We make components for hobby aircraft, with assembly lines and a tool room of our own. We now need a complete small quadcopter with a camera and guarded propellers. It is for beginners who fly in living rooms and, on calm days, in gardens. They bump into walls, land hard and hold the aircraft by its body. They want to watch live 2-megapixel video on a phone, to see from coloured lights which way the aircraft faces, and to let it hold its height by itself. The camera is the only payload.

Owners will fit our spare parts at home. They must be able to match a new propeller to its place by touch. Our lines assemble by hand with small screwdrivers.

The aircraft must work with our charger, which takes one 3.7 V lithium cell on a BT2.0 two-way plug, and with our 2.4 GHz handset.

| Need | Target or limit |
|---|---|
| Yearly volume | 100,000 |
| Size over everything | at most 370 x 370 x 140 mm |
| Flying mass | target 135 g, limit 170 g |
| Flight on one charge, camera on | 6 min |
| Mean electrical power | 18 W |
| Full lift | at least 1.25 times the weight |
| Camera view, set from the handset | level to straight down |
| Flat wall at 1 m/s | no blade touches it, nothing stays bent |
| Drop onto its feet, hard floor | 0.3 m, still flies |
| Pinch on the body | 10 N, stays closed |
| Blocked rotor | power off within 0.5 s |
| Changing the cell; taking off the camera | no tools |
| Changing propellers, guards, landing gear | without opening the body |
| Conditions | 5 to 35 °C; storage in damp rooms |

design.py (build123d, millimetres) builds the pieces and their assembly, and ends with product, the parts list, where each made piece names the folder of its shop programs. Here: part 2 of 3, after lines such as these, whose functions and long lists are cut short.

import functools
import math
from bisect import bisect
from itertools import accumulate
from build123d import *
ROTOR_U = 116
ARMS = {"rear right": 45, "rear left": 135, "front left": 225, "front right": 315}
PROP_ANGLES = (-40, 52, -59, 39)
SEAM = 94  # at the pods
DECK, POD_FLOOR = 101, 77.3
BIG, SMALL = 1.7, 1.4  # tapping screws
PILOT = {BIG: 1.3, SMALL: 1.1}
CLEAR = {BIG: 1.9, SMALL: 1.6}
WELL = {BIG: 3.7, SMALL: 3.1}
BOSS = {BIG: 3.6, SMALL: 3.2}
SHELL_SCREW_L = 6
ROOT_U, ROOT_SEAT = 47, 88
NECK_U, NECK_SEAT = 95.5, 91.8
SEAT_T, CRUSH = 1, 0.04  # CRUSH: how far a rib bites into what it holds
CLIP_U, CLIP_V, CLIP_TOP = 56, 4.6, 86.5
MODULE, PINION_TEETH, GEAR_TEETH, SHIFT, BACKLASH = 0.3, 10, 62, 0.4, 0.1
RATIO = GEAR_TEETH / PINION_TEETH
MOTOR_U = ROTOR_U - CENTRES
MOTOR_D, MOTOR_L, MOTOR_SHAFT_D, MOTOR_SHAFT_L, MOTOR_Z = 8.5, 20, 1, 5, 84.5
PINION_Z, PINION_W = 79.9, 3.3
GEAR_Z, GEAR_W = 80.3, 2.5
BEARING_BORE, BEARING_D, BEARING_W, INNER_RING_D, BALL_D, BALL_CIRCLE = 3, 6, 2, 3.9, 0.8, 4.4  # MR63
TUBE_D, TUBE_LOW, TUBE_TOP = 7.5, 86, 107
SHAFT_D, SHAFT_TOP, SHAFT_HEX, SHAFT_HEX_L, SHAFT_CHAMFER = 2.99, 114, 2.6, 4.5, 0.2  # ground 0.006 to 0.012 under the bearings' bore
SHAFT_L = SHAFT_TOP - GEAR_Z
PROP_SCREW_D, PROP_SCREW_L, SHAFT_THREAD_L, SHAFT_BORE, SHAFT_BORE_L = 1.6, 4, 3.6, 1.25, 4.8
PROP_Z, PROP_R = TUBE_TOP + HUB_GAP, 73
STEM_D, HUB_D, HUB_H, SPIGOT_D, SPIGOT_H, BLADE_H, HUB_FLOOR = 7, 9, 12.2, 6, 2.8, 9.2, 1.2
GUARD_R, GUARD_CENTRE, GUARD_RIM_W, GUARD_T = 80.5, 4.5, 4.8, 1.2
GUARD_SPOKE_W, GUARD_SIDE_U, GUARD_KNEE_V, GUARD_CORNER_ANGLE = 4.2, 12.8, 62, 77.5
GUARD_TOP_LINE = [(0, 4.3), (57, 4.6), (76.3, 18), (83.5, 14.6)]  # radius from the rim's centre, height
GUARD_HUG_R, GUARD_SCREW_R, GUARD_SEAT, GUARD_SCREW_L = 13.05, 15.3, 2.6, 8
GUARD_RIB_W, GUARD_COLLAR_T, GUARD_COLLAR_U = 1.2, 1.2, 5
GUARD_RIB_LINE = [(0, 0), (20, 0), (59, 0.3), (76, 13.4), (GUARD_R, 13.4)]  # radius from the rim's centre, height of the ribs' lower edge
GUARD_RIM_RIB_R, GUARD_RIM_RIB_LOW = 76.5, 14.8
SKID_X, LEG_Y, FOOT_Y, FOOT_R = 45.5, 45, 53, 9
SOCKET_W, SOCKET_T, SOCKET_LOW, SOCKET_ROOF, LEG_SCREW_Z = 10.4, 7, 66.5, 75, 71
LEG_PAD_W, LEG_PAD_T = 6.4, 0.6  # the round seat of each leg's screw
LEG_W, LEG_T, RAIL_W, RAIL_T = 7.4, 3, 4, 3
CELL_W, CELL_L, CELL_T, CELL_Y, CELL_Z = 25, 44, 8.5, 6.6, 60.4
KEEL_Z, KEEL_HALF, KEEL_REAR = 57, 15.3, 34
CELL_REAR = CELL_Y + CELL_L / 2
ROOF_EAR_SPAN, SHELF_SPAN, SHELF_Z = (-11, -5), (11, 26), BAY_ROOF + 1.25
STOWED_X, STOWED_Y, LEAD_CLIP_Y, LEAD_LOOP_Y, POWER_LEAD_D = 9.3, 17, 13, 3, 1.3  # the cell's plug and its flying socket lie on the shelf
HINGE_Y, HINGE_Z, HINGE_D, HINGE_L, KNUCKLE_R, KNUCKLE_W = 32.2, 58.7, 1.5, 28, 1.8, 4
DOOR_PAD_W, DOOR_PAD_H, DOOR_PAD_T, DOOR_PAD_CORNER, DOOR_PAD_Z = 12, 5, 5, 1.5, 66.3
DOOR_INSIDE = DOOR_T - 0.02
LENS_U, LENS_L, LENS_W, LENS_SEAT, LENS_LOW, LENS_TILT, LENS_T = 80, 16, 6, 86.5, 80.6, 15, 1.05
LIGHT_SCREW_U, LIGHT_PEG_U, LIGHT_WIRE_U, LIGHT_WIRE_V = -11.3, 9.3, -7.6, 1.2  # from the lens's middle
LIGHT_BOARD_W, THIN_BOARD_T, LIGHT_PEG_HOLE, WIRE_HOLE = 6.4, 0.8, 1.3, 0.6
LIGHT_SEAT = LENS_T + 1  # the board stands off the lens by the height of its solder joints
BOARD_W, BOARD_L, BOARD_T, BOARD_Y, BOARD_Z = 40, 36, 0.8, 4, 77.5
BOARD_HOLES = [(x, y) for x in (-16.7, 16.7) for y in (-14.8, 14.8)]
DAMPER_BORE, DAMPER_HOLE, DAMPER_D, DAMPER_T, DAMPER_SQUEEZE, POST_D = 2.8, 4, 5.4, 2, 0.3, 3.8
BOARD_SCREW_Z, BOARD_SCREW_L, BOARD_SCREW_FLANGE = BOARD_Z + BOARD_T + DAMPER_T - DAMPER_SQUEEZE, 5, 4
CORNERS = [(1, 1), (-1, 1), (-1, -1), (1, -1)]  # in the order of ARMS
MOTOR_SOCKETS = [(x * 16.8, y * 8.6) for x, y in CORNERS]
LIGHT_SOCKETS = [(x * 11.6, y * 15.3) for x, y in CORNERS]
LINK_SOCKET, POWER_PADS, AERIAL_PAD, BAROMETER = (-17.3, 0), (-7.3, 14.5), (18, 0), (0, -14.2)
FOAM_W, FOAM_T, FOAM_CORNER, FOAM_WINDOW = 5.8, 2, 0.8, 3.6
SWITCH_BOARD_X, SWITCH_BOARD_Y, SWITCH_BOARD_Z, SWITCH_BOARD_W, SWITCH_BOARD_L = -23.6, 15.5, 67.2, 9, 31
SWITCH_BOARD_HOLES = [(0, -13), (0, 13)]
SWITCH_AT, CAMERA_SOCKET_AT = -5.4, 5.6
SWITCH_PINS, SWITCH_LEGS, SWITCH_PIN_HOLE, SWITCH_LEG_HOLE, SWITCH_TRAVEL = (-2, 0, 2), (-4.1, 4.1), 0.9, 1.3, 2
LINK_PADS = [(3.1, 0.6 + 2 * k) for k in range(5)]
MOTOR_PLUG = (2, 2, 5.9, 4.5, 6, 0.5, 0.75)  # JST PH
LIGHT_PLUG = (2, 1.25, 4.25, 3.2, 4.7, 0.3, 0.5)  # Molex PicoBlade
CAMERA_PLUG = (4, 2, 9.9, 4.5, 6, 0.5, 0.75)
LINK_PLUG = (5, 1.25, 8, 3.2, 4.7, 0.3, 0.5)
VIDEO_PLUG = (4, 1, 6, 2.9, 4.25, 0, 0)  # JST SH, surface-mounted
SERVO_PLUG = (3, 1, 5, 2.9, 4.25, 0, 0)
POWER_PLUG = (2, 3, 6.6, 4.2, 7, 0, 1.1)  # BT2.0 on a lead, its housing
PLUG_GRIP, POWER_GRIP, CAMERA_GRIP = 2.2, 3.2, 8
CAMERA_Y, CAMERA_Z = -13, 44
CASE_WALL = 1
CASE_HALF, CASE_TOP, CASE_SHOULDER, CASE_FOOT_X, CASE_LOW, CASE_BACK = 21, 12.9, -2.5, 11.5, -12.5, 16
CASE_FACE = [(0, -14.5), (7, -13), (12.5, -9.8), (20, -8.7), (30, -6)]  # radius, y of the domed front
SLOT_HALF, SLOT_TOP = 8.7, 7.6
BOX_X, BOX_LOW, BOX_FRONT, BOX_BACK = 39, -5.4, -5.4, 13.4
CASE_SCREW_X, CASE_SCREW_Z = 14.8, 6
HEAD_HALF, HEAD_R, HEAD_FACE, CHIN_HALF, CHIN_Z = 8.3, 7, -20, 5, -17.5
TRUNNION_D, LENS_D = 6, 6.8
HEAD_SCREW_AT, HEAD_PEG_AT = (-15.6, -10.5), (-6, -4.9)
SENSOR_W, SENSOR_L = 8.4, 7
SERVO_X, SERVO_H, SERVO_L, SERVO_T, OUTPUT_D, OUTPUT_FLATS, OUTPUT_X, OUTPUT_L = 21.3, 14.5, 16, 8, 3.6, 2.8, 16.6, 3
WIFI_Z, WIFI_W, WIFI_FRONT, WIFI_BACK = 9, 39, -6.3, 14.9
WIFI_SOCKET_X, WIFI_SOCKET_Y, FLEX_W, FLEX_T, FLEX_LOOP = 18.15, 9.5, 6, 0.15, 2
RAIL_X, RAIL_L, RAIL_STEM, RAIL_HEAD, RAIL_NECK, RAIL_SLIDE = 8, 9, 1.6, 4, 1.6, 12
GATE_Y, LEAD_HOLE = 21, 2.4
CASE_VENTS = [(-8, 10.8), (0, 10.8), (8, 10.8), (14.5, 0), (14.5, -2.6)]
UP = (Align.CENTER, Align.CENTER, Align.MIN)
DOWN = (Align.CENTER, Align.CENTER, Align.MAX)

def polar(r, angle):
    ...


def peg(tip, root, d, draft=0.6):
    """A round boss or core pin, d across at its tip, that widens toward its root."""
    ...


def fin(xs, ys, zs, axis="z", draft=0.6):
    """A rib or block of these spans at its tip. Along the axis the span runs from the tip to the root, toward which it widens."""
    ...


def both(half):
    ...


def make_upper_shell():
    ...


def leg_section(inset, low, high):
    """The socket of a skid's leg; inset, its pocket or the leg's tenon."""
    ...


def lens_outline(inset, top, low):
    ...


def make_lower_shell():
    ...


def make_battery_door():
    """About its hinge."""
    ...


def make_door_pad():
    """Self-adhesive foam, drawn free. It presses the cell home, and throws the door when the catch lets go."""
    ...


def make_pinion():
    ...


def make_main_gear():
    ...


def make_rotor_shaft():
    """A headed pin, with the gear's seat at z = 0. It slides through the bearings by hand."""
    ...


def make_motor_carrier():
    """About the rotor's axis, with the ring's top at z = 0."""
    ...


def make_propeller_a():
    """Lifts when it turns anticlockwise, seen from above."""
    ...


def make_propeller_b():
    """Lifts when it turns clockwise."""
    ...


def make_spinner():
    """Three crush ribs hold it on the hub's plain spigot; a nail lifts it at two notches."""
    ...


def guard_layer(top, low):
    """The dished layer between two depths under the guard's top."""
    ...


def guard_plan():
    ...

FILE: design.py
def guard_ribs():
    """A rib runs under each spoke, through its knee and into the rib under the rim."""
    w, u, low = GUARD_RIB_W / 2, GUARD_SIDE_U + 0.3, GUARD_RIB_LINE[2][1] - 1
    end = polar(GUARD_RIM_RIB_R, GUARD_CORNER_ANGLE - 2.2)
    line = [(u, 0), (u, GUARD_KNEE_V - 5), (u + 1.3, GUARD_KNEE_V + 0.5), (GUARD_CENTRE + end[0] - 0.2, end[1] - 0.3)]
    with BuildPart() as depth:
        with BuildSketch(Plane.XZ):
            with BuildLine():
                FilletPolyline(*GUARD_RIB_LINE, radius=5)
                Polyline(GUARD_RIB_LINE[-1], (GUARD_R, 20), (0, 20), GUARD_RIB_LINE[0])
            make_face()
        revolve(axis=Axis.Z)
    with BuildPart() as rim:
        with BuildSketch(Plane.XZ):
            with Locations((GUARD_RIM_RIB_R, GUARD_RIM_RIB_LOW)):
                Trapezoid(GUARD_RIB_W + 0.1, 5, 89, align=(Align.CENTER, Align.MAX), rotation=180)
        revolve(axis=Axis.Z, revolution_arc=2 * GUARD_CORNER_ANGLE - 4)
    with BuildPart() as ribs:
        with BuildSketch(Plane.XY.offset(low)):
            Polygon(*((x + w, y) for x, y in line), *((x - w, y) for x, y in line[::-1]), align=None)
            mirror(about=Plane.XZ)
        extrude(amount=22, taper=-0.55)
        add(fin((GUARD_SCREW_R, GUARD_CENTRE + GUARD_RIM_RIB_R), both(w), (low, 20), draft=0.55))
        add(depth.part.rotate(Axis.Z, 180).translate((GUARD_CENTRE, 0, 0)), mode=Mode.INTERSECT)
        add(rim.part.rotate(Axis.Z, 2 - GUARD_CORNER_ANGLE).translate((GUARD_CENTRE, 0, 0)))
        add(guard_layer(GUARD_T / 2, 30), mode=Mode.INTERSECT)
    return ribs.part


@functools.cache
def make_guard():
    """About the rotor's axis, with the seam at z = 0. Its collar hugs the pod and stands on three lugs, which spare its screw. It is meant to flex in a knock."""
    with BuildPart() as collar:
        add(peg((0, 0, 0), (0, 0, GUARD_TOP_LINE[0][1] - GUARD_T / 2), 2 * (GUARD_HUG_R + GUARD_COLLAR_T)))
        add(fin((GUARD_COLLAR_U, 20), both(20), (-1, 5)), mode=Mode.INTERSECT)
    with BuildPart() as guard:
        extrude(guard_plan(), 20, dir=(0, 0, 1))
        add(guard_layer(0, GUARD_T), mode=Mode.INTERSECT)
        add([guard_ribs(), collar.part, peg((GUARD_SCREW_R, 0, 0), (GUARD_SCREW_R, 0, 3.5), 4.6, draft=1)])
        add([peg((0, 0, 6), (0, 0, 0), 2 * GUARD_HUG_R - 0.7, draft=3.4), peg((GUARD_SCREW_R, 0, -1), (GUARD_SCREW_R, 0, 5), CLEAR[SMALL], draft=0),
             peg((GUARD_SCREW_R, 0, GUARD_SEAT), (GUARD_SCREW_R, 0, 6), WELL[SMALL] - 0.2), peg((GUARD_SCREW_R + 4.3, 0, GUARD_TOP_LINE[0][1] - 0.3), (GUARD_SCREW_R + 4.3, 0, 6), 2)], mode=Mode.SUBTRACT)
    return guard.part


def tenon_holes(reach=0):
    return [peg((0, s * (LEG_Y - SOCKET_T / 2), LEG_SCREW_Z), (0, s * (LEG_Y + SOCKET_T / 2 + reach), LEG_SCREW_Z), PILOT[BIG], draft=0) for s in (1, -1)]


@functools.cache
def make_skid():
    """Two oval legs that taper into one rail."""
    bend_y, bend_z = FOOT_Y - FOOT_R, FOOT_R + RAIL_T / 2
    oval = lambda y, z, way, w, t: Wire([Edge.make_ellipse(w / 2, t / 2, Plane((0, y, z), (1, 0, 0), way))])
    rows = []
    for f in (k / 6 for k in range(7)):  # from the foot up into the socket
        z, bow = bend_z + f * (SOCKET_LOW + 1 - bend_z), (FOOT_Y - LEG_Y) * f * f
        rows.append(oval(FOOT_Y - bow, z, (0, 0, 1), RAIL_W + (LEG_W - RAIL_W) * math.sin(f * math.pi / 2), RAIL_T + (LEG_T - RAIL_T) * f))
    with BuildPart() as skid:
        add(Solid.make_loft(rows))
        add(Solid.revolve(Face(rows[0]), -90, Axis((0, bend_y, bend_z), (1, 0, 0))))
        with BuildSketch(Plane.YZ):  # the tenon
            with Locations((LEG_Y, (SOCKET_LOW + SOCKET_ROOF) / 2)):
                Rectangle(SOCKET_T, SOCKET_ROOF - SOCKET_LOW)
        tenon = extrude(amount=SOCKET_W / 2, both=True, taper=0.6, mode=Mode.PRIVATE)
        add(tenon & leg_section(1.08, SOCKET_LOW - 0.1, SOCKET_ROOF + 0.1).translate((0, LEG_Y, 0)))
        mirror(about=Plane.XZ)
        with BuildSketch(Plane.XZ):
            with Locations((0, RAIL_T / 2)):
                Ellipse(RAIL_W / 2, RAIL_T / 2)
        extrude(amount=bend_y, both=True)
        add(tenon_holes(), mode=Mode.SUBTRACT)
    return skid.part


# ================================================================ Lights and boards

def lens_floor(lift):
    return Plane((0, 0, LENS_LOW - LENS_SEAT + lift), z_dir=(-math.sin(math.radians(LENS_TILT)), 0, math.cos(math.radians(LENS_TILT))))


@functools.cache
def make_light_lens():
    """The flange lies on z = 0; the bowl hangs through the arm."""
    with BuildPart() as hollow:
        add(lens_outline(0.1 + LENS_T, LENS_T + 0.1, -9))
        split(bisect_by=lens_floor(LENS_T * 1.05), keep=Keep.TOP)
    with BuildPart() as lens:
        add(lens_outline(0.1, 0.1, -9))
        split(bisect_by=lens_floor(0), keep=Keep.TOP)
        fillet(lens.faces().sort_by(Axis.Z)[0].edges(), 0.9)
        with BuildSketch():
            SlotOverall(LENS_L + 2, LENS_W + 2)
            with Locations(((LIGHT_SCREW_U + LIGHT_PEG_U - 0.6) / 2, 0)):
                SlotCenterToCenter(LIGHT_PEG_U - 0.6 - LIGHT_SCREW_U, 4)
        extrude(amount=LENS_T)
        add([peg((u, 0, LIGHT_SEAT), (u, 0, 0.5), d) for u, d in ((LIGHT_SCREW_U, 3.6), (LIGHT_PEG_U, 2.2))])
        add(peg((LIGHT_PEG_U, 0, LIGHT_SEAT + 1.2), (LIGHT_PEG_U, 0, 0.5), 1.1))
        add([hollow.part, peg((LIGHT_SCREW_U, 0, -1), (LIGHT_SCREW_U, 0, LIGHT_SEAT + 1), CLEAR[SMALL], draft=0)], mode=Mode.SUBTRACT)
    return lens.part


def pin_places(kind, x, y, turned=False):
    count, pitch = kind[:2]
    return [(x + (not turned) * d, y + turned * d) for d in ((k - (count - 1) / 2) * pitch for k in range(count))]


def bare_board(x0, x1, width, thick, holes):
    with BuildPart() as board:
        with BuildSketch():
            with Locations(((x0 + x1) / 2, 0)):
                RectangleRounded(x1 - x0, width, 1.5)
            for d, places in holes:
                with Locations(*places):
                    Circle(d / 2, mode=Mode.SUBTRACT)
        extrude(amount=thick)
    return board.part


LIGHT_BOARD_SPAN = (LIGHT_SCREW_U - 2.4, LIGHT_PEG_U + 1.9)


@functools.cache
def make_light_board():
    return bare_board(*LIGHT_BOARD_SPAN, LIGHT_BOARD_W, THIN_BOARD_T, [(CLEAR[SMALL], [(LIGHT_SCREW_U, 0)]), (LIGHT_PEG_HOLE, [(LIGHT_PEG_U, 0)]), (WIRE_HOLE, [(LIGHT_WIRE_U, v) for v in both(LIGHT_WIRE_V)])])


@functools.cache
def make_main_board():
    return bare_board(*both(BOARD_W / 2), BOARD_L, BOARD_T, [
        (DAMPER_HOLE, BOARD_HOLES), (WIRE_HOLE, [AERIAL_PAD]), (POWER_PLUG[-1], pin_places(POWER_PLUG, *POWER_PADS)), (LINK_PLUG[-1], pin_places(LINK_PLUG, *LINK_SOCKET, True)),
        (MOTOR_PLUG[-1], [p for at in MOTOR_SOCKETS for p in pin_places(MOTOR_PLUG, *at, True)]), (LIGHT_PLUG[-1], [p for at in LIGHT_SOCKETS for p in pin_places(LIGHT_PLUG, *at)])])


@functools.cache
def make_switch_board():
    return bare_board(*both(SWITCH_BOARD_W / 2), SWITCH_BOARD_L, THIN_BOARD_T, [
        (CLEAR[SMALL], SWITCH_BOARD_HOLES), (WIRE_HOLE, LINK_PADS), (CAMERA_PLUG[-1], pin_places(CAMERA_PLUG, 0, CAMERA_SOCKET_AT, True)),
        (SWITCH_PIN_HOLE, [(0, SWITCH_AT + y) for y in SWITCH_PINS]), (SWITCH_LEG_HOLE, [(0, SWITCH_AT + y) for y in SWITCH_LEGS])])


@functools.cache
def make_barometer_foam():
    with BuildPart() as foam:
        with BuildSketch():
            RectangleRounded(FOAM_W, FOAM_W, FOAM_CORNER)
        extrude(amount=FOAM_T)
    return foam.part


@functools.cache
def make_barometer_frame():
    """It stands round the barometer and carries the pad that keeps draughts and light off its port."""
    with BuildPart() as frame:
        add(make_barometer_foam())
        Hole(FOAM_WINDOW / 2)
    return frame.part


# ================================================================ Camera

def along_y(points, corner, inset, depth):
    """An outline in x and z, inset and drawn from y = 0 to the depth with draft."""
    with BuildPart() as prism:
        with BuildSketch(Plane.XZ) as outline:
            Polygon(*points, align=None)
            if inset:
                offset(amount=-inset, kind=Kind.INTERSECTION)
        extrude(outline.sketch, abs(depth), dir=(0, depth, 0), taper=0.6)
        if corner:
            fillet(prism.edges().filter_by(lambda e: abs((e % 0.5).Y) > 0.9), corner)
    return prism.part


CASE_OUTLINE = [(CASE_HALF, CASE_TOP), (-CASE_HALF, CASE_TOP), (-CASE_HALF, CASE_SHOULDER), (-CASE_FOOT_X, CASE_LOW), (-SLOT_HALF, CASE_LOW), (-SLOT_HALF, SLOT_TOP),
                (SLOT_HALF, SLOT_TOP), (SLOT_HALF, CASE_LOW), (CASE_FOOT_X, CASE_LOW), (CASE_HALF, CASE_SHOULDER)]
BOX_OUTLINE = [(BOX_X, CASE_TOP - 0.4), (CASE_HALF - CASE_WALL + 0.1, CASE_TOP - 0.4), (CASE_HALF - CASE_WALL + 0.1, BOX_LOW), (BOX_X, BOX_LOW)]


def case_front(inset):
    with BuildPart() as dome:
        with BuildSketch():
            with BuildLine():
                face = [(r, y + inset * 1.2) for r, y in CASE_FACE]
                ThreePointArc(*face[:3])
                ThreePointArc(*face[2:])
                Polyline(face[-1], (face[-1][0], 1), (0, 1), face[0])
            make_face()
        revolve(axis=Axis.Y)
    return dome.part.rotate(Axis.Y, 90).translate((0, 0, 2)) & along_y(CASE_OUTLINE, 0.6 * (not inset), inset, -16)


def case_rooms(side, inset=CASE_WALL):
    """Inside the front (-1) or rear (1) half: the yoke and the servo's box."""
    yoke = case_front(inset) if side < 0 else along_y(CASE_OUTLINE, 0, inset, CASE_BACK - inset)
    return [yoke, along_y(BOX_OUTLINE, 0, inset, (BOX_BACK if side > 0 else BOX_FRONT) - side * inset)]


def camera_lead_exit():
    """On the seam, in the middle of the left lower corner; z points out."""
    a, b = (Vector(x, 0, z) for x, z in CASE_OUTLINE[2:4])
    return Plane((a + b) / 2, x_dir=(0, 1, 0), z_dir=Vector(0, 1, 0).cross(b - a))


def case_notches():
    """Half in each half, so that nothing is threaded: the bearings of the trunnions, the servo's collar and lead, the lens module's flex, and the grommet."""
    return [peg((-SLOT_HALF - 2, 0, 0), (SLOT_HALF + 2, 0, 0), TRUNNION_D + 0.25, draft=0), peg((CASE_HALF - 2, 0, 0), (CASE_HALF + 1, 0, 0), 6.55, draft=0),
            peg((CASE_HALF - 2, 0, 6.8), (CASE_HALF + 1, 0, 6.8), 2.4, draft=0), fin(both(FLEX_W / 2 + 0.5), (-1.2, 0.6), (SLOT_TOP - 0.2, WIFI_Z), draft=0),
            camera_lead_exit() * peg((0, 0, -CASE_WALL - 0.5), (0, 0, 1), LEAD_HOLE, draft=0)]


def case_wells(grow=0):
    return [peg((x, -SEAT_T + grow, CASE_SCREW_Z), (x, -16, CASE_SCREW_Z), WELL[SMALL] + 2 * grow) for x in both(CASE_SCREW_X)]


@functools.cache
def make_camera_front():
    with BuildPart() as wells:
        add(case_wells(SEAT_T))
        add(case_front(CASE_WALL / 2), mode=Mode.INTERSECT)
    with BuildPart() as case:
        add([case_front(0), along_y(BOX_OUTLINE, 1, 0, BOX_FRONT)])
        add(case_rooms(-1), mode=Mode.SUBTRACT)
        add(wells.part)
        add(fin((SERVO_X + SERVO_H + 0.2, BOX_X - 0.6), (-0.5, BOX_FRONT + 0.5), both(0.5), "y"))
        add([*case_notches(), *case_wells(), *(peg((x, 1, CASE_SCREW_Z), (x, -2, CASE_SCREW_Z), CLEAR[SMALL], draft=0) for x in both(CASE_SCREW_X))], mode=Mode.SUBTRACT)
    return case.part


def card_slot(x, low, high, rib_low, rib_high, start, end):
    """Two ribs along y whose straight crests bite into a part between the heights low and high, with a lead-in."""
    with BuildPart() as ribs:
        with BuildSketch(Plane.YZ.offset(x)):
            for edge, root, s in ((low + CRUSH, rib_low, -1), (high - CRUSH, rib_high, 1)):
                Polygon((start, root), (start, edge + s * 0.3), (start + 1, edge), (end, edge), (end, root), align=None)
        extrude(amount=1, both=True)
        add(fin((x - 0.45, x + 0.45), (start - 0.1, end + 0.1), (rib_low - 1, rib_high + 1), "y", 0.55), mode=Mode.INTERSECT)
    return ribs.part


@functools.cache
def make_camera_back():
    head = CASE_TOP + RAIL_NECK
    with BuildPart() as case:
        add([along_y(CASE_OUTLINE, 0.6, 0, CASE_BACK), along_y(BOX_OUTLINE, 1, 0, BOX_BACK)])
        add(case_rooms(1), mode=Mode.SUBTRACT)
        for x in both(RAIL_X):  # two T rails slide into the keel
            add([fin((x - RAIL_STEM / 2 + 0.08, x + RAIL_STEM / 2 - 0.08), (RAIL_L, 0), (CASE_TOP - 0.5, head + 0.5), "y", 0.55),
                 fin((x - RAIL_HEAD / 2 + 0.08, x + RAIL_HEAD / 2 - 0.08), (RAIL_L, 0), (head + 0.08, head + 1.05), "y", 0.55)])
        for x in both(CASE_SCREW_X):
            add(peg((x, 0, CASE_SCREW_Z), (x, CASE_BACK - 0.5, CASE_SCREW_Z), BOSS[SMALL]))
            add(peg((x, 9, CASE_SCREW_Z), (x, -1, CASE_SCREW_Z), PILOT[SMALL] - 0.15, draft=0.5), mode=Mode.SUBTRACT)
            add(card_slot(x, WIFI_Z, WIFI_Z + THIN_BOARD_T, CASE_SCREW_Z + 1.2, CASE_TOP - 0.8, 1, CASE_BACK - 0.5))  # grips the WiFi board
        for x in (SERVO_X + 3, SERVO_X + SERVO_H - 3):  # they grip the servo
            add(card_slot(x, -SERVO_T / 2, SERVO_T / 2, BOX_LOW + 0.5, CASE_TOP - 1, 3, BOX_BACK - 0.5))
        add([fin((SERVO_X + SERVO_H + 0.25, BOX_X - 0.6), (0.5, BOX_BACK - 0.5), (z - 0.5, z + 0.5), "y") for z in both(2)])
        add(case_notches(), mode=Mode.SUBTRACT)
        with BuildSketch(Plane.XZ.offset(-CASE_BACK)):  # air for the WiFi board
            with Locations(*CASE_VENTS):
                SlotOverall(5.5, 1.3)
        extrude(amount=CASE_WALL + 0.1, mode=Mode.SUBTRACT)
    return case.part


def head_body(inset=0):
    """One side of the lens head, toward +x: a drum about the axis, a flat face and a chin."""
    r, face, half = HEAD_R + 0.2 - inset, HEAD_FACE + inset, HEAD_HALF - inset
    with BuildPart() as head:
        with BuildSketch(Plane.YZ):
            with BuildLine():
                Polyline((0, r), (face, r), (face, CHIN_Z - 1 + inset), (HEAD_FACE + 5 - 1.4 * inset, CHIN_Z - 1 + inset), polar(r, -45))
                RadiusArc(polar(r, -45), (0, r), -r)
            make_face()
        extrude(amount=HEAD_HALF + 1, taper=0.6)
        with BuildSketch(Plane.XZ) as front:
            Polygon((-1, HEAD_R - inset + 0.05), (-1, CHIN_Z + inset - 0.05), (CHIN_HALF - 0.8 * inset, CHIN_Z + inset + 0.05), (half, -4 + 0.1 * inset), (half, HEAD_R - inset - 0.1), align=None)
            corners = front.vertices().filter_by(lambda v: v.X > 0).sort_by(Axis.Y)
            for corner, radius in zip(corners, (2.5, 8, 6.5)):
                fillet(front.vertices().sort_by_distance(corner)[0], radius - inset)
        extrude(amount=25, both=True, mode=Mode.INTERSECT)
    return head.part


def flex_window():
    """The flex rises through it into the case, at any tilt."""
    with BuildPart() as window:
        with BuildSketch(Plane.YZ.offset(-1)):
            Polygon((-1.2, -1.2), (HEAD_R + 2, -1.2), (HEAD_R + 2, HEAD_R + 2), (-1.2, HEAD_R + 2), align=None)
        extrude(amount=FLEX_W / 2 + 1.5, taper=0.6)
    return window.part


def head_half(reach):
    with BuildPart() as half:
        add(head_body())
        fillet(half.faces().sort_by(Axis.Y)[0].edges().filter_by(lambda e: (e @ 0.5).X > 0.1), 0.8)
        add(peg((reach, 0, 0), (HEAD_HALF - 3, 0, 0), TRUNNION_D - 0.2, draft=0.55))
        add(head_body(CASE_WALL), mode=Mode.SUBTRACT)
        back = HEAD_FACE + CASE_WALL + SENSOR_L + 0.08
        with BuildPart() as ribs:  # their draft wedges the lens module from behind, below and above
            add([fin((FLEX_W / 2 + 0.3, HEAD_HALF), (back, back + 0.95), both(HEAD_R), "x"), fin((0, HEAD_HALF), (HEAD_FACE, back + 0.5), (-SENSOR_W / 2 - 1, -SENSOR_W / 2), "x"),
                 fin((0, HEAD_HALF), (back - 3.5, back - 2.5), (SENSOR_W / 2, HEAD_R), "x")])
            add([peg((0, *HEAD_SCREW_AT), (HEAD_HALF, *HEAD_SCREW_AT), WELL[SMALL] + 2.1), peg((0, *HEAD_PEG_AT), (HEAD_HALF, *HEAD_PEG_AT), 3)])
            add(head_body(CASE_WALL / 2), mode=Mode.INTERSECT)
        add([peg((0, HEAD_FACE - 1, 0), (0, HEAD_FACE + CASE_WALL + 0.3, 0), LENS_D + 0.15, draft=0), flex_window()], mode=Mode.SUBTRACT)
    return half.part


def head_well(grow=0):
    return peg((-SEAT_T + grow, *HEAD_SCREW_AT), (-HEAD_HALF - 1, *HEAD_SCREW_AT), WELL[SMALL] + 2 * grow)


@functools.cache
def make_camera_head_left():
    reach = SLOT_HALF + 2.3
    with BuildPart() as half:
        add(mirror(head_half(reach), about=Plane.YZ, mode=Mode.PRIVATE))
        add(peg((1.8, *HEAD_PEG_AT), (-0.5, *HEAD_PEG_AT), 1.15))
        add([peg((-reach - 1, 0, 0), (-1, 0, 0), 3.6), head_well(), peg((1, *HEAD_SCREW_AT), (-2, *HEAD_SCREW_AT), CLEAR[SMALL], draft=0)], mode=Mode.SUBTRACT)
    return half.part


def servo_output(grow=0, length=OUTPUT_L):
    with BuildPart() as output:
        with BuildSketch(Plane.YZ.offset(OUTPUT_X)):
            Circle(OUTPUT_D / 2 + grow)
            Rectangle(OUTPUT_D + 1, OUTPUT_FLATS + 2 * grow, mode=Mode.INTERSECT)
        extrude(amount=length)
    return output.part


@functools.cache
def make_camera_head_right():
    """Its long trunnion sits on the servo's flatted output."""
    with BuildPart() as half:
        add(head_half(OUTPUT_X + OUTPUT_L - 0.3))
        add([peg((OUTPUT_X - 1, 0, 0), (1, 0, 0), 3.7), servo_output(-0.02), peg((4.8, *HEAD_SCREW_AT), (-1, *HEAD_SCREW_AT), PILOT[SMALL], draft=0),
             peg((2.5, *HEAD_PEG_AT), (-1, *HEAD_PEG_AT), 1.25, draft=0)], mode=Mode.SUBTRACT)
    return half.part


# ================================================================ Bought pieces

@functools.cache
def make_screw(d, length, tapping=True):
    """Pan head with a cross recess."""
    head, high, point = (1.9 * d, 0.83 * d, 0.8 * d) if tapping else (2 * d, 0.81 * d, 0.2)
    with BuildPart() as screw:
        with BuildSketch(Plane.XZ):
            with BuildLine():
                Polyline((0.33 * head, high), (0, high), (0, -length), (0.15 if tapping else d / 2 - point, -length), (d / 2, point - length), (d / 2, 0), (head / 2, 0), (head / 2, 0.5 * high))
                RadiusArc((head / 2, 0.5 * high), (0.33 * head, high), -0.6 * d)
            make_face()
        revolve(axis=Axis.Z)
        with BuildSketch(Plane.XY.offset(high)):
            Rectangle(d, d / 5)
            Rectangle(d / 5, d)
        extrude(amount=-0.6 * high, mode=Mode.SUBTRACT)
    return screw.part


@functools.cache
def make_board_screw():
    with BuildPart() as screw:
        add(make_screw(SMALL, BOARD_SCREW_L))
        Cylinder(BOARD_SCREW_FLANGE / 2, 0.4, align=UP)
    return screw.part


@functools.cache
def make_board_damper():
    """A soft grommet, as its screw's flange squeezes it; the board's underside is at z = 0. On four of 4.5 N/mm the board rings near 320 Hz, over the blades' beat and under the motors'."""
    with BuildPart() as damper:
        with Locations((0, 0, -DAMPER_T)):
            Cylinder(DAMPER_D / 2, BOARD_SCREW_Z - BOARD_Z + DAMPER_T, align=UP)
        chamfer(damper.edges().filter_by(GeomType.CIRCLE), 0.4)
        add(make_ring(DAMPER_HOLE, DAMPER_D + 1, BOARD_T), mode=Mode.SUBTRACT)
        Hole(DAMPER_BORE / 2)
    return damper.part


@functools.cache
def make_motor_can():
    with BuildPart() as can:
        Cylinder(MOTOR_D / 2, MOTOR_L, align=DOWN)
        fillet(can.edges().group_by(Axis.Z)[-1], 0.4)
        Cylinder(1.5, 0.5, align=UP)
        with Locations((0, 0, -MOTOR_L)):
            Cylinder(MOTOR_D / 2 - 0.5, 0.8, mode=Mode.SUBTRACT)  # the brush plate lies inside the rim
        with Locations((0, 0, 0.5)):
            Hole(MOTOR_SHAFT_D / 2 + 0.03, MOTOR_L - 1.5)
    return can.part


@functools.cache
def make_motor_shaft():
    with BuildPart() as shaft:
        with Locations((0, 0, MOTOR_SHAFT_L)):
            Cylinder(MOTOR_SHAFT_D / 2, MOTOR_SHAFT_L + MOTOR_L - 3, align=DOWN)
        chamfer(shaft.edges().group_by(Axis.Z)[-1], 0.1)
        add(peg((0, 0, MOTOR_SHAFT_L - 0.5), (0, 0, MOTOR_SHAFT_L - 3), MOTOR_SHAFT_D + 0.05, draft=0))  # the knurl bites into the pinion
    return shaft.part


@functools.cache
def make_ring(bore, d, high):
    with BuildPart() as ring:
        Cylinder(d / 2, high, align=UP)
        Hole(bore / 2)
    return ring.part


@functools.cache
def make_bearing_outer():
    with BuildPart() as ring:
        add(make_ring(INNER_RING_D + 0.06, BEARING_D, BEARING_W))
        with Locations((0, 0, 0), (0, 0, BEARING_W)):
            Cylinder(2.55, 0.3, mode=Mode.SUBTRACT)  # the cage lies back
        with Locations((0, 0, BEARING_W / 2)):
            Torus(BALL_CIRCLE / 2, BALL_D / 2)  # the row of balls
    return ring.part


@functools.cache
def make_bearing_inner():
    with BuildPart() as ring:
        add(make_ring(BEARING_BORE, INNER_RING_D, BEARING_W))
        with Locations((0, 0, BEARING_W / 2)):
            Torus(BALL_CIRCLE / 2, BALL_D / 2 + 0.01, mode=Mode.SUBTRACT)  # raceway
    return ring.part


@functools.cache
def make_hinge_pin():
    with BuildPart() as pin:
        Cylinder(HINGE_D / 2, HINGE_L, align=UP)
        chamfer(pin.edges().filter_by(GeomType.CIRCLE), 0.25)
        add(peg((0, 0, HINGE_L - 2.7), (0, 0, HINGE_L - 0.3), HINGE_D + 0.06, draft=0))  # the knurl bites into the shell
    return pin.part


def make_grommet():
    with BuildPart() as grommet:
        with BuildSketch(Plane.XZ):
            r = LEAD_HOLE / 2
            Polygon((0.6, 0.8), (2, 0.8), (2, 0), (r, 0), (r, -CASE_WALL), (r + 0.4, -CASE_WALL), (r - 0.2, -CASE_WALL - 1), (0.6, -CASE_WALL - 1), align=None)
        revolve(axis=Axis.Z)
    return grommet.part


def plug_nose(kind, tight=0):
    length, width, high = kind[2:5]
    with BuildPart() as nose:
        with Locations((0, 0, high * 0.3)):
            Box(length - 1 + tight, width - 1.2 + tight, high * 0.7, align=UP)
            with Locations((0, width / 2 - 0.5, 0)):
                Box(1, 0.4, high * 0.7, align=UP)  # key
    return nose.part


@functools.cache
def make_socket(kind):
    """Its pins, if it has any, are clipped after soldering."""
    length, width, high, pin = kind[2:6]
    with BuildPart() as socket:
        Box(length, width, high, align=UP)
        add(plug_nose(kind), mode=Mode.SUBTRACT)
        if pin:
            add([peg((x, 0, 0.5), (x, 0, -1.6), pin, draft=0) for x, _ in pin_places(kind, 0, 0)])
    return socket.part


@functools.cache
def make_plug(kind, grip=PLUG_GRIP):
    length, width, high = kind[2:5]
    with BuildPart() as plug:
        add(plug_nose(kind, tight=0.03))
        with Locations((0, 0, high)):
            Box(length - 0.2, width - 0.4, grip, align=UP)
    return plug.part


def make_switch_body():
    with BuildPart() as body:
        Box(8.2, 4, 4.5, align=UP)
        with Locations((0, 0, 0.8)):
            Box(8.6, 4.4, 3.7, align=UP)
        with Locations((0, 0, 4.5)):
            Box(2.2 + SWITCH_TRAVEL, 1.7, 2, mode=Mode.SUBTRACT)
        with Locations(*[(x, 0, 0.9) for x in SWITCH_PINS]):
            Box(0.6, 0.4, 3, align=DOWN)
        with Locations(*[(x, 0, 0.9) for x in SWITCH_LEGS]):
            Box(0.3, 1.1, 3, align=DOWN)
    return body.part


def make_switch_lever():
    with BuildPart() as lever:
        with Locations((-SWITCH_TRAVEL / 2, 0, 3.55)):
            Box(2, 1.5, 5.95, align=UP)
    return lever.part

def make_aerial():
    with BuildPart() as aerial:
        with BuildLine(Plane.XZ) as path:  # bent in under the crown
            FilletPolyline((0, 0), (0, 18), (-10, 25), radius=4)
        with BuildSketch():
            Circle(0.45)
        sweep(path=path.line)
        add(peg((0, 0, -1.5), (0, 0, 1), 0.5, draft=0))
    return aerial.part


def make_cell():
    with BuildPart() as cell:
        Box(CELL_W, CELL_L, CELL_T, align=UP)
        fillet(cell.edges().filter_by(Axis.Y), 1.2)
        fillet(cell.faces().sort_by(Axis.Y)[0].edges(), 0.8)
    return cell.part


def make_servo_case():
    with BuildPart() as case:
        with Locations((SERVO_X + SERVO_H / 2, (SERVO_L - SERVO_T) / 2, 0)):
            Box(SERVO_H, SERVO_L, SERVO_T)
        fillet(case.edges().filter_by(Axis.X), 0.6)
        add(peg((OUTPUT_X + OUTPUT_L, 0, 0), (SERVO_X, 0, 0), 6.3, draft=0))
        add(peg((OUTPUT_X, 0, 0), (SERVO_X + 3, 0, 0), OUTPUT_D + 0.06, draft=0), mode=Mode.SUBTRACT)
    return case.part


def make_servo_output():
    with BuildPart() as output:
        add([servo_output(), peg((OUTPUT_X + OUTPUT_L - 0.2, 0, 0), (SERVO_X + 2.95, 0, 0), OUTPUT_D, draft=0)])
    return output.part


def make_lens_module():
    front = HEAD_FACE + CASE_WALL + 0.08
    with BuildPart() as module:
        with Locations((0, front + SENSOR_L / 2, 0)):
            Box(SENSOR_W, SENSOR_L, SENSOR_W)
        add(peg((0, HEAD_FACE + 0.1, 0), (0, front, 0), LENS_D, draft=0))
        with Locations((0, HEAD_FACE - 3.4, 0)):
            Sphere(4, mode=Mode.SUBTRACT)
    return module.part


def make_wifi_board():
    with BuildPart() as board:
        with Locations((0, (WIFI_FRONT + WIFI_BACK) / 2, WIFI_Z)):
            Box(WIFI_W, WIFI_BACK - WIFI_FRONT, THIN_BOARD_T, align=UP)
            with Locations((-4, 1, THIN_BOARD_T)):
                Box(13, 14, 1.6, align=UP)  # radio, under its shield
            with Locations((8, 1, THIN_BOARD_T)):
                Box(7, 7, 0.9, align=UP)  # video processor
        with Locations((0, WIFI_FRONT + 1.8, WIFI_Z + THIN_BOARD_T)):
            Box(16.4, 3.6, 1, align=UP)  # flip-lock socket for the flex, 24 ways at 0.5
    return board.part


# ================================================================ Assembly

if __name__ == "__main__":
    arms = [Rot(0, 0, a) for a in ARMS.values()]
    pods = [arm * Pos(ROTOR_U, 0, 0) for arm in arms]
    turns = [p - a for p, a in zip(PROP_ANGLES, ARMS.values())]
    rotors = [pod * Rot(0, 0, t) for pod, t in zip(pods, turns)]
    motors = [arm * Pos(MOTOR_U, 0, 0) for arm in arms]
    lights = [arm * Pos(LENS_U, 0, LENS_SEAT) for arm in arms]
    flip = Rot(180, 0, 0)
    cans = [motor * Pos(0, 0, MOTOR_Z) * flip for motor in motors]
    bearings = [pod * Pos(0, 0, z) for pod in pods for z in (TUBE_LOW, TUBE_TOP - BEARING_W)]
    board_top = Pos(0, BOARD_Y, BOARD_Z + BOARD_T)
    motor_plugs = [board_top * Pos(x, y) * Rot(0, 0, math.copysign(90, y)) for x, y in MOTOR_SOCKETS]  # plus is the pin toward the arm
    light_plugs = [board_top * Pos(*at) for at in LIGHT_SOCKETS]
    link_plug = board_top * Pos(*LINK_SOCKET) * Rot(0, 0, 90)
    power_plug = Pos(STOWED_X, STOWED_Y, SHELF_Z + POWER_PLUG[3] / 2) * Rot(0, 0, 180) * Rot(90, 0, 0)
    switch_board = Pos(SWITCH_BOARD_X, SWITCH_BOARD_Y, SWITCH_BOARD_Z)
    switch = switch_board * Pos(0, SWITCH_AT) * Rot(0, 0, 90) * flip
    camera_plug = switch_board * Pos(0, CAMERA_SOCKET_AT) * Rot(0, 0, 90) * flip
    camera = Pos(0, CAMERA_Y, CAMERA_Z)
    video_plug, servo_plug = (camera * Pos(x, WIFI_SOCKET_Y, WIFI_Z) * Rot(0, 0, 90) * flip for x in both(WIFI_SOCKET_X))
    grommet = camera * camera_lead_exit().location
    small_4, small_5, small_6, big_6 = (make_screw(d, length) for d, length in ((SMALL, 4), (SMALL, 5), (SMALL, 6), (BIG, SHELL_SCREW_L)))

    assembly = Compound(children=[
        Location() * make_lower_shell(),  # Lower shell-1
        Location() * make_upper_shell(),  # Upper shell-1
        *[arm * Pos(u, 0, seat) * flip * big_6 for arm in arms for u, seat in ((ROOT_U, ROOT_SEAT), (NECK_U, NECK_SEAT))],  # Shell screw
        *[pod * Pos(0, 0, SEAM) * make_motor_carrier() for pod in pods],  # Motor carrier
        *[can * make_motor_can() for can in cans[::2]],  # CCW motor can
        *[can * make_motor_shaft() for can in cans[::2]],  # CCW motor shaft
        *[can * make_motor_can() for can in cans[1::2]],  # CW motor can
        *[can * make_motor_shaft() for can in cans[1::2]],  # CW motor shaft
        *[motor * Location((0, 0, PINION_Z), (0, 0, 180 / PINION_TEETH - RATIO * t)) * make_pinion() for motor, t in zip(motors, turns)],  # Pinion
        *[rotor * Pos(0, 0, GEAR_Z) * make_main_gear() for rotor in rotors],  # Main gear
        *[rotor * Pos(0, 0, GEAR_Z) * make_rotor_shaft() for rotor in rotors],  # Rotor shaft
        *[place * make_bearing_outer() for place in bearings],  # Bearing outer ring
        *[place * make_bearing_inner() for place in bearings],  # Bearing inner ring
        *[rotor * Pos(0, 0, PROP_Z) * make_propeller_a() for rotor in rotors[::2]],  # Propeller A
        *[rotor * Pos(0, 0, PROP_Z) * make_propeller_b() for rotor in rotors[1::2]],  # Propeller B
        *[rotor * Pos(0, 0, SHAFT_TOP + HUB_FLOOR) * make_screw(PROP_SCREW_D, PROP_SCREW_L, False) for rotor in rotors],  # Propeller screw
        *[rotor * Pos(0, 0, PROP_Z + HUB_H) * make_spinner() for rotor in rotors],  # Spinner
        *[pod * Pos(0, 0, SEAM) * make_guard() for pod in pods],  # Guard
        *[pod * Pos(GUARD_SCREW_R, 0, SEAM + GUARD_SEAT) * make_screw(SMALL, GUARD_SCREW_L) for pod in pods],  # Guard screw
        *[Pos(x, 0, 0) * make_skid() for x in (SKID_X, -SKID_X)],  # Skid
        *[Location((x * SKID_X, y * (LEG_Y + SOCKET_T / 2 + LEG_PAD_T - 0.1), LEG_SCREW_Z), (-90 * y, 0, 0)) * big_6 for x, y in CORNERS],  # Skid screw
        *[light * make_light_lens() for light in lights[:2]],  # Rear light lens
        *[light * make_light_lens() for light in lights[2:]],  # Front light lens
        *[light * Pos(0, 0, LIGHT_SEAT + THIN_BOARD_T) * flip * make_light_board() for light in lights],  # Light board
        *[light * Pos(LIGHT_SCREW_U, 0, LIGHT_SEAT + THIN_BOARD_T) * small_6 for light in lights],  # Light screw
        *[Pos(x, BOARD_Y + y, BOARD_Z) * make_board_damper() for x, y in BOARD_HOLES],  # Board damper
        Pos(0, BOARD_Y, BOARD_Z) * make_main_board(),  # Main board-1
        *[Pos(x, BOARD_Y + y, BOARD_SCREW_Z) * make_board_screw() for x, y in BOARD_HOLES],  # Board screw
        board_top * Pos(*BAROMETER) * make_barometer_frame(),  # Barometer frame-1
        board_top * Pos(*BAROMETER, FOAM_T) * make_barometer_foam(),  # Barometer foam-1
        board_top * Pos(*AERIAL_PAD) * make_aerial(),  # Aerial-1
        *[place * make_socket(MOTOR_PLUG) for place in motor_plugs],  # Motor socket
        *[place * make_plug(MOTOR_PLUG) for place in motor_plugs],  # Motor plug
        *[place * make_socket(LIGHT_PLUG) for place in light_plugs],  # Light socket
        *[place * make_plug(LIGHT_PLUG) for place in light_plugs],  # Light plug
        link_plug * make_socket(LINK_PLUG),  # Link socket-1
        link_plug * make_plug(LINK_PLUG),  # Link plug-1
        power_plug * make_socket(POWER_PLUG),  # Battery socket-1
        power_plug * make_plug(POWER_PLUG, POWER_GRIP),  # Battery plug-1
        switch_board * make_switch_board(),  # Switch board-1
        *[switch_board * Pos(*at, THIN_BOARD_T) * small_4 for at in SWITCH_BOARD_HOLES],  # Switch board screw
        switch * make_switch_body(),  # Power switch body-1
        switch * make_switch_lever(),  # Power switch lever-1
        camera_plug * make_socket(CAMERA_PLUG),  # Camera socket-1
        camera_plug * make_plug(CAMERA_PLUG, CAMERA_GRIP),  # Camera plug-1
        Pos(0, CELL_Y, CELL_Z) * make_cell(),  # Battery-1
        Pos(0, HINGE_Y, HINGE_Z) * make_battery_door(),  # Battery door-1
        Location((0, KEEL_REAR - DOOR_INSIDE, DOOR_PAD_Z), (90, 0, 0)) * make_door_pad(),  # Door pad-1
        Location((-HINGE_L / 2, HINGE_Y, HINGE_Z), (0, 90, 0)) * make_hinge_pin(),  # Hinge pin-1
        camera * make_camera_back(),  # Camera back-1
        grommet * make_grommet(),  # Camera grommet-1
        camera * make_camera_front(),  # Camera front-1
        *[camera * Location((x, -SEAT_T, CASE_SCREW_Z), (90, 0, 0)) * small_5 for x in both(CASE_SCREW_X)],  # Camera screw
        camera * make_wifi_board(),  # WiFi board-1
        video_plug * make_socket(VIDEO_PLUG),  # Video socket-1
        video_plug * make_plug(VIDEO_PLUG),  # Video plug-1
        servo_plug * make_socket(SERVO_PLUG),  # Servo socket-1
        servo_plug * make_plug(SERVO_PLUG),  # Servo plug-1
        camera * make_servo_case(),  # Tilt servo case-1
        camera * make_servo_output(),  # Tilt servo output-1
        camera * make_camera_head_left(),  # Camera head left-1
        camera * make_camera_head_right(),  # Camera head right-1
        camera * make_lens_module(),  # Lens module-1
        camera * Location((-SEAT_T, *HEAD_SCREW_AT), (0, -90, 0)) * small_5,  # Head screw-1
    ])

    def at(place, *point):
        return [round(v, 3) for v in (place * Pos(*point)).position]

    def copies(name, count):
        return [f"{name}-{k + 1}" for k in range(count)]

    def made(folder, material, finish):
        return {"folder": folder, "material": material, "finish": finish}

    def bought(name, material, finish, grams):
        return {"bought": name, "material": material, "finish": finish, "grams": grams}

    def lead(d, colour, *points):
        """Each point: body, place, point and direction in that place's frame."""
        way = lambda place, v: [round(b - a, 3) for a, b in zip(at(place, 0, 0, 0), at(place, *Vector(v).normalized()))]
        return {"d": d, "finish": colour + " pvc", "through": [[body, at(place, *p), way(place, v)] for body, place, p, v in points]}

    WHITE, BLACK = "white plastic", "#17191c plastic"
    MOTOR = "coreless motor 8.5 x 20, knurled shaft 1, 3.7 V, 46000 rpm, "  # the hand is as seen from the shaft's end
    BEARING, SERVO = "open ball bearing MR63 3 x 6 x 2", "sub-micro servo 2 g, 3.7 V, 0.03 N m, flatted output"
    SWITCH = "miniature slide switch SS12D07VG5, 0.1 A"
    ABOVE, BELOW, AHEAD, BEHIND, LEFT, RIGHT = [0, 0, 1], [0, 0, -1], [0, -1, 0], [0, 1, 0], [-1, 0, 0], [1, 0, 0]
    world = Location()
    bodies, joins, joints, couples, drives, cables, drive_groups = {"airframe": []}, [], [], [], [], [], []

    # The 3.7 V cell (8.7 A peak, 22 AWG, BT2.0 plug) feeds the rail VBAT on the main board through a flying lead and a 10 A fuse. Plug and socket are joined outside the bay, and stowed over the cell.
    #   VBAT: four motors, 1.3 A each in hover and 2 A at full throttle on a fresh cell, each switched low by a SiS454DN (35 A), through a PH plug and a 30 AWG pair.
    #     A blocked motor (0.5 ohm) would draw 6 A. Each switch has a 20 milliohm shunt on an analogue input: the controller holds a motor to 2 A, and stops all four when one stays at that limit on a low duty for 0.2 s.
    #   VSW, 3.7 V 0.7 A: a resettable 1.1 A fuse and an AO3401A that the power switch turns on. It feeds the four lights (PicoBlade plugs, 32 AWG pairs), and the camera and its servo through the link lead and the belly socket.
    #   3.0 V 0.1 A, from VSW: controller, inertial sensor, barometer and radio. With the switch off, the motors' gates are pulled low and all rotors stop.
    for k, (name, arm) in enumerate(zip(ARMS, arms)):
        n, hand, (sx, sy) = k + 1, k % 2, CORNERS[k]
        rotor, spindle = f"{name} rotor", f"{name} motor"
        can, shaft = (f"{('CCW', 'CW')[hand]} motor {part}-{k // 2 + 1}" for part in ("can", "shaft"))
        prop, carrier, gear, pinion, axle = f"Propeller {'AB'[hand]}-{k // 2 + 1}", f"Motor carrier-{n}", f"Main gear-{n}", f"Pinion-{n}", f"Rotor shaft-{n}"
        outer, inner = ([f"Bearing {ring} ring-{2 * k + j}" for j in (1, 2)] for ring in ("outer", "inner"))
        bodies[rotor] = [axle, gear, prop, f"Propeller screw-{n}", f"Spinner-{n}", *inner]
        bodies[spindle] = [shaft, pinion]
        joins += [[can, carrier, "press"], [pinion, shaft, "press"], [gear, axle, "press"], [f"Spinner-{n}", prop, "press"], *([ring, carrier, "press"] for ring in outer)]  # the shaft slides in the inner rings
        joins += [[f"{kind} socket-{n}", other, how] for kind in ("Motor", "Light") for other, how in (("Main board-1", "solder"), (f"{kind} plug-{n}", "press"))]
        joints += [{"name": rotor, "type": "hinge", "on": "airframe", "moves": rotor, "at": at(pods[k], 0, 0, SEAM), "axis": ABOVE},
                   {"name": spindle, "type": "hinge", "on": "airframe", "moves": spindle, "at": at(motors[k], 0, 0, MOTOR_Z), "axis": ABOVE}]
        couples.append({"follows": spindle, "drive": rotor, "ratio": -RATIO, "between": [pinion, gear]})
        drives.append({"joint": rotor, "by": [can, shaft], "rated": 0.0055, "peak": 0.0075, "speed": 6000 * 6})  # at 1.5 A and 2 A; 53 gf at 5600 rpm on 3.7 V
        drive_groups += [{"group": spindle, "steps": [{"put": [can, shaft]}, {"put": [pinion], "from": BELOW, "travel": 6}]},
                         {"group": f"{name} gear", "steps": [{"put": [axle]}, {"put": [gear], "from": ABOVE, "travel": 36}]},
                         {"group": f"{name} drive", "steps": [
                             {"put": [carrier]}, {"put": [outer[0], inner[0]], "from": BELOW, "travel": 6}, {"put": [outer[1], inner[1]], "from": ABOVE, "travel": 6},
                             {"put": [f"@{name} gear"], "from": BELOW, "travel": 36}, {"put": [f"@{spindle}"], "from": ABOVE, "travel": 30}]}]
        side, top = -sx * sy, MOTOR_Z + MOTOR_L - 0.4  # the motor's pair runs on this side of the arm, the light's on the other
        for s, colour in zip((1, -1), (("white", "black"), ("red", "blue"))[hand]):
            v = side * CLIP_V + s * 0.45
            cables.append(lead(0.7, colour, *(("airframe", *p) for p in (
                (arm, (MOTOR_U + 0.5, s * 1.9, top), (0, 0, 1)), (arm, (MOTOR_U - 1.9, s * 1.9, top + 2.7), (-1, 0, 0)), (arm, (MOTOR_U - 4.3, s * 1.9, top + 0.3), (0, 0, -1)),
                (arm, (MOTOR_U - 4.3, s * 1.9, DECK - 1), (0, 0, -1)), (arm, (NECK_U + 1, s * 3, SEAM + 2.6), (-1, s * 0.15, 0)), (arm, (NECK_U - 4, s * 3.1, SEAM + 2.2), (-1, 0, -0.15)),
                (arm, (LENS_U - 8, v * 0.9, SEAM - 2), (-1, 0, -0.35)), (arm, (CLIP_U, v, CLIP_TOP - 0.8), (-1, 0, 0)), (arm, (ROOT_U - 3, v + side * 1.5, CLIP_TOP + 2.5), (-1, side * 0.1, 0.45)),
                (motor_plugs[k], (s + 2.5, side * 3.5, 16.5), (-0.7, -side, -0.55)), (motor_plugs[k], (s, 0, MOTOR_PLUG[4] + PLUG_GRIP), (0, 0, -1))))))
        for s, colour in zip((1, -1), ("red", "black")):
            v = -side * CLIP_V + s * 0.4
            cables.append(lead(0.55, colour, *(("airframe", *p) for p in (
                (lights[k], (LIGHT_WIRE_U, s * LIGHT_WIRE_V, LIGHT_SEAT + THIN_BOARD_T), (0, 0, 1)), (lights[k], (LIGHT_WIRE_U - 3.5, s * LIGHT_WIRE_V - side * 0.6, 6.4), (-1, -side * 0.3, 0)),
                (arm, (CLIP_U, v, CLIP_TOP - 0.8), (-1, 0, 0)), (arm, (ROOT_U - 3, v - side * 1.5, CLIP_TOP + 2), (-1, -side * 0.1, 0.35)),
                (light_plugs[k], (sx * 2.5 - s * 0.625, sy * 2.5, 14), (-sx, -sy, -0.8)), (light_plugs[k], (-s * 0.625, 0, LIGHT_PLUG[4] + PLUG_GRIP), (0, 0, -1))))))
    lane, level, clip_x = KEEL_REAR - 2.7, SHELF_Z + POWER_PLUG[3] / 2, POWER_PADS[0]
    loop_r = (STOWED_X - clip_x) / 2
    for s, colour in zip((1, -1), ("red", "black")):  # the cell's lead, 35 long, crosses under the door's pad; the board's, 50 long beyond its clip, lies in a loop on the roof
        d = s * POWER_LEAD_D / 2
        cables += [
            lead(POWER_LEAD_D, colour, *(("airframe", *p) for p in (
                (world, (-10.5, CELL_REAR, CELL_Z + 1.8 - d), (1, 1, 0)), (world, (-5, lane, CELL_Z + 1.8 - d), (1, 0, 0)), (world, (STOWED_X - 5.2, lane, CELL_Z + 1.8 - d), (1, 0, 0)),
                (world, (STOWED_X + 1.6 * d, lane, CELL_Z + 7), (0, 0, 1)), (world, (STOWED_X + 1.6 * d, lane, level - 4.2), (0, 0, 1)), (power_plug, (-s * 1.5, 0, POWER_PLUG[4] + POWER_GRIP), (0, 0, -1))))),
            lead(POWER_LEAD_D, colour, *(("airframe", *p) for p in (
                (world, (clip_x - s * 1.5, BOARD_Y + POWER_PADS[1], BOARD_Z), (0, 0, -1)), (world, (clip_x - d, LEAD_CLIP_Y + 0.6, level - 0.8), (0, -1, 0)), (world, (clip_x - d, LEAD_LOOP_Y, level - 0.8), (0, -1, 0)),
                (world, (clip_x + loop_r, LEAD_LOOP_Y - loop_r - d, level - 0.8), (1, 0, 0)), (world, (STOWED_X + d, LEAD_LOOP_Y, level - 0.5), (0, 1, 0)), (power_plug, (-s * 1.5, 0, 0), (0, 0, 1)))))]
    for pad, pin, colour in zip(LINK_PADS, pin_places(LINK_PLUG, 0, 0), ("blue", "black", "red", "yellow", "white")):  # switch board
        cables.append(lead(0.6, colour, *(("airframe", *p) for p in (
            (switch_board, (*pad, THIN_BOARD_T), (0, 0, 1)), (switch_board, (pad[0] - 2.2, pad[1] - 5, 13), (0, -0.7, 1)),
            (link_plug, (pin[0] + 1.5, 2.7, LINK_PLUG[4] + PLUG_GRIP + 3.6), (-0.7, -1, 0)), (link_plug, (*pin, LINK_PLUG[4] + PLUG_GRIP), (0, 0, -1))))))
    for (inner_pin, _), (pin, _), (a, b), colour in zip(pin_places(VIDEO_PLUG, 0, 0), pin_places(CAMERA_PLUG, 0, 0), CORNERS, ("black", "red", "yellow", "white")):  # camera: return, supply, tilt and data
        a, b = 0.25 * a, 0.25 * b
        cables.append(lead(0.5, colour, *(("airframe", *p) for p in (
            (video_plug, (inner_pin, 0, VIDEO_PLUG[4] + PLUG_GRIP), (0, 0, 1)), (camera, (-14.5 + b, 6.5 + a, -1), (1, -1, 0)), (grommet, (2.8 + a, b, -5.6), (-1, 0, 0)), (grommet, (a, b, -2.6), (0, 0, 1)), (grommet, (a, b, 1), (0, 0, 1)),
            (grommet, (3.5, b, 4 - a), (1, 0, 0)), (camera_plug, (-9, b, CAMERA_PLUG[4] + CAMERA_GRIP + 13 + a), (1, 0, -0.3)), (camera_plug, (pin, 0, CAMERA_PLUG[4] + CAMERA_GRIP), (0, 0, -1))))))
    for (pin, _), colour in zip(pin_places(SERVO_PLUG, 0, 0), ("brown", "red", "orange")):  # servo: return, supply and signal
        d = 0.55 * pin
        cables.append(lead(0.5, colour, *(("airframe", *p) for p in (
            (camera, (SERVO_X + 8, d, SERVO_T / 2), (0, 0, 1)), (camera, (SERVO_X + 4, d, 7.2), (-1, 0, 0)), (camera, (CASE_HALF - 0.5, d, 6.8), (-1, 0, 0)), (camera, (WIFI_SOCKET_X + d, 2.5, 6.2), (0, 1, -0.6)),
            (camera, (WIFI_SOCKET_X + d, 4.6, 1.5), (0, 0, -1)), (camera, (WIFI_SOCKET_X + d, 7 + pin / 2, -1.5), (0, 1, 0)), (servo_plug, (pin, 0, SERVO_PLUG[4] + PLUG_GRIP), (0, 0, -1))))))
    # The lens module's own flex: 24 ways (supplies, clock, control and pixel bus), 6 wide and 35 long with its contacts. It loops under the tilt axis, so that it stays slack at full tilt, and wraps round the WiFi board's front edge into its socket.
    under = WIFI_Z - 0.17
    cables.append(lead(FLEX_T, "orange", ("camera head", camera, (0, HEAD_FACE + CASE_WALL + SENSOR_L + 0.08, 0), (0, 1, 0)), ("camera head", camera, (0, 0, -FLEX_LOOP), (0, 1, 1)), *(("airframe", camera, *p) for p in (
        ((0, 0.3, 4.5), (0, 0, 1)), ((0, 0.1, SLOT_TOP + 0.2), (0, 0, 1)), ((0, -1, under), (0, -1, 0)), ((0, WIFI_FRONT - 0.3, under), (0, -1, 0)),
        ((0, WIFI_FRONT - 1.1, WIFI_Z + 0.55), (0, 0, 1)), ((0, WIFI_FRONT, WIFI_Z + THIN_BOARD_T + 0.5), (0, 1, 0))))))

    bodies.update({"camera head": ["Camera head left-1", "Camera head right-1", "Lens module-1", "Head screw-1", "Tilt servo output-1"], "door": ["Battery door-1", "Door pad-1"], "switch": ["Power switch lever-1"]})
    spin = lambda angle: {f"{name} rotor": angle * (1, -1)[k % 2] for k, name in enumerate(ARMS)}

    product = {
        "name": "Camera quadcopter with propeller guards",
        "yearly": 100000,
        "balances": True,
        "pieces": {
            "Lower shell": made("lower_shell", "PP", WHITE),
            "Upper shell": made("upper_shell", "PP", WHITE),
            "Battery door": made("battery_door", "ABS", WHITE),
            "Door pad": made("door_pad", "foam", "dark grey foam"),
            "Motor carrier": made("motor_carrier", "PA6-GF30", BLACK),
            "Pinion": made("pinion", "PA6", "#d9d2b8 plastic"),
            "Main gear": made("main_gear", "acetal (POM)", WHITE),
            "Rotor shaft": {**made("rotor_shaft", "cold-heading steel C10C", "blackened steel"),
                            "threads": [{"male": False, "d": PROP_SCREW_D, "pitch": 0.35, "from": [0, 0, SHAFT_L], "to": [0, 0, SHAFT_L - SHAFT_THREAD_L]}]},
            "Propeller A": made("propeller_a", "PP", BLACK),
            "Propeller B": made("propeller_b", "PP", BLACK),
            "Spinner": made("spinner", "PP", BLACK),
            "Guard": made("guard", "PP", WHITE),
            "Skid": made("skid", "PP", WHITE),
            "Rear light lens": made("light_lens", "PC", "#d8352a plastic"),
            "Front light lens": made("light_lens", "PC", "#35b868 plastic"),
            "Light board": made("light_board", "FR4", "white"),
            "Main board": made("main_board", "FR4", "green"),
            "Switch board": made("switch_board", "FR4", "green"),
            "Barometer frame": made("barometer_frame", "foam", "dark grey foam"),
            "Barometer foam": made("barometer_foam", "foam", "dark grey foam"),
            "Camera back": made("camera_back", "ABS", WHITE),
            "Camera front": made("camera_front", "ABS", WHITE),
            "Camera head left": made("camera_head_left", "ABS", WHITE),
            "Camera head right": made("camera_head_right", "ABS", WHITE),
            "CW motor can": bought(MOTOR + "clockwise", "steel, nickel plated", "nickel", 4.85),
            "CW motor shaft": bought(MOTOR + "clockwise", "stainless steel", "steel", 0.15),
            "CCW motor can": bought(MOTOR + "anticlockwise", "steel, nickel plated", "nickel", 4.85),
            "CCW motor shaft": bought(MOTOR + "anticlockwise", "stainless steel", "steel", 0.15),
            "Bearing outer ring": bought(BEARING, "bearing steel", "steel", 0.14),
            "Bearing inner ring": bought(BEARING, "bearing steel", "steel", 0.07),
            "Battery": bought("lithium polymer pouch cell 852540, 3.7 V, 750 mAh, 20C, 44 long with its protection board and thermistor", "foil pouch, lithium polymer", "silver foil", 16),
            "Tilt servo case": bought(SERVO, "pa6", BLACK, 1.9),
            "Tilt servo output": bought(SERVO, "pom", WHITE, 0.1),
            "Lens module": bought("camera module 2 MP with lens and 24-way flex, 3.3 V", "plastic and glass", "#0b0b0e plastic", 0.7),
            "WiFi board": bought("WiFi video transmitter module with printed aerial, 3.7 V 1.2 W", "circuit board", "blue", 2.2),
            "Power switch body": bought(SWITCH, "zinc steel", "zinc steel", 0.37),
            "Power switch lever": bought(SWITCH, "pom", BLACK, 0.04),
            "Aerial": bought("wire aerial 2.4 GHz, quarter wave", "copper wire in pvc", "grey plastic", 0.06),
            "Camera grommet": bought("rubber grommet for a 2.4 hole in a 1 mm wall, grips a 1.2 lead", "rubber", "grey rubber", 0.02),
            "Board damper": bought(f"silicone damping grommet, 10 Shore A, for a {DAMPER_HOLE} hole, bore {DAMPER_BORE}", "silicone", "black rubber", 0.07),
            **{f"{use} {part}": bought(f"{kind} {part}", "pa6 and tinned brass", colour, grams) for part in ("socket", "plug") for use, kind, colour, grams in (
                ("Motor", "JST PH 2-way", "#efe9d8 plastic", 0.1), ("Light", "PicoBlade 2-way", "#efe9d8 plastic", 0.05), ("Link", "PicoBlade 5-way", "#efe9d8 plastic", 0.1),
                ("Camera", "JST PH 4-way", "#efe9d8 plastic", 0.2), ("Video", "JST SH 4-way", "#efe9d8 plastic", 0.05), ("Servo", "JST SH 3-way", "#efe9d8 plastic", 0.04),
                ("Battery", "BT2.0 2-way 9 A in-line", "#c8281e plastic", 0.25))},
            "Camera plug": bought("JST PH 4-way plug with grip boot", "pa6 and tinned brass", "#efe9d8 plastic", 0.3),
            "Hinge pin": bought(f"hinge pin {HINGE_D} x {HINGE_L}, knurled at one end", "steel, nickel plated", "nickel", 0.39),
            "Propeller screw": {"bought": f"ISO7045 M{PROP_SCREW_D}x{PROP_SCREW_L} with locking patch"},  # the hexagon carries the torque
            "Shell screw": {"bought": f"TAPPING {BIG}x{SHELL_SCREW_L}"},
            "Skid screw": {"bought": f"TAPPING {BIG}x{SHELL_SCREW_L}"},
            "Guard screw": {"bought": f"TAPPING {SMALL}x{GUARD_SCREW_L}", "finish": "blackened steel"},
            "Board screw": {**bought(f"washer-head tapping screw {SMALL} x {BOARD_SCREW_L}, flange {BOARD_SCREW_FLANGE}", "zinc steel", "zinc steel", 0.12),
                            "threads": [{"male": True, "d": SMALL, "pitch": -0.63, "from": [0, 0, 0], "to": [0, 0, -BOARD_SCREW_L]}]},
            "Light screw": {"bought": f"TAPPING {SMALL}x6"},
            "Camera screw": {"bought": f"TAPPING {SMALL}x5"},
            "Head screw": {"bought": f"TAPPING {SMALL}x5"},
            "Switch board screw": {"bought": f"TAPPING {SMALL}x4"},
        },
        "bodies": bodies,
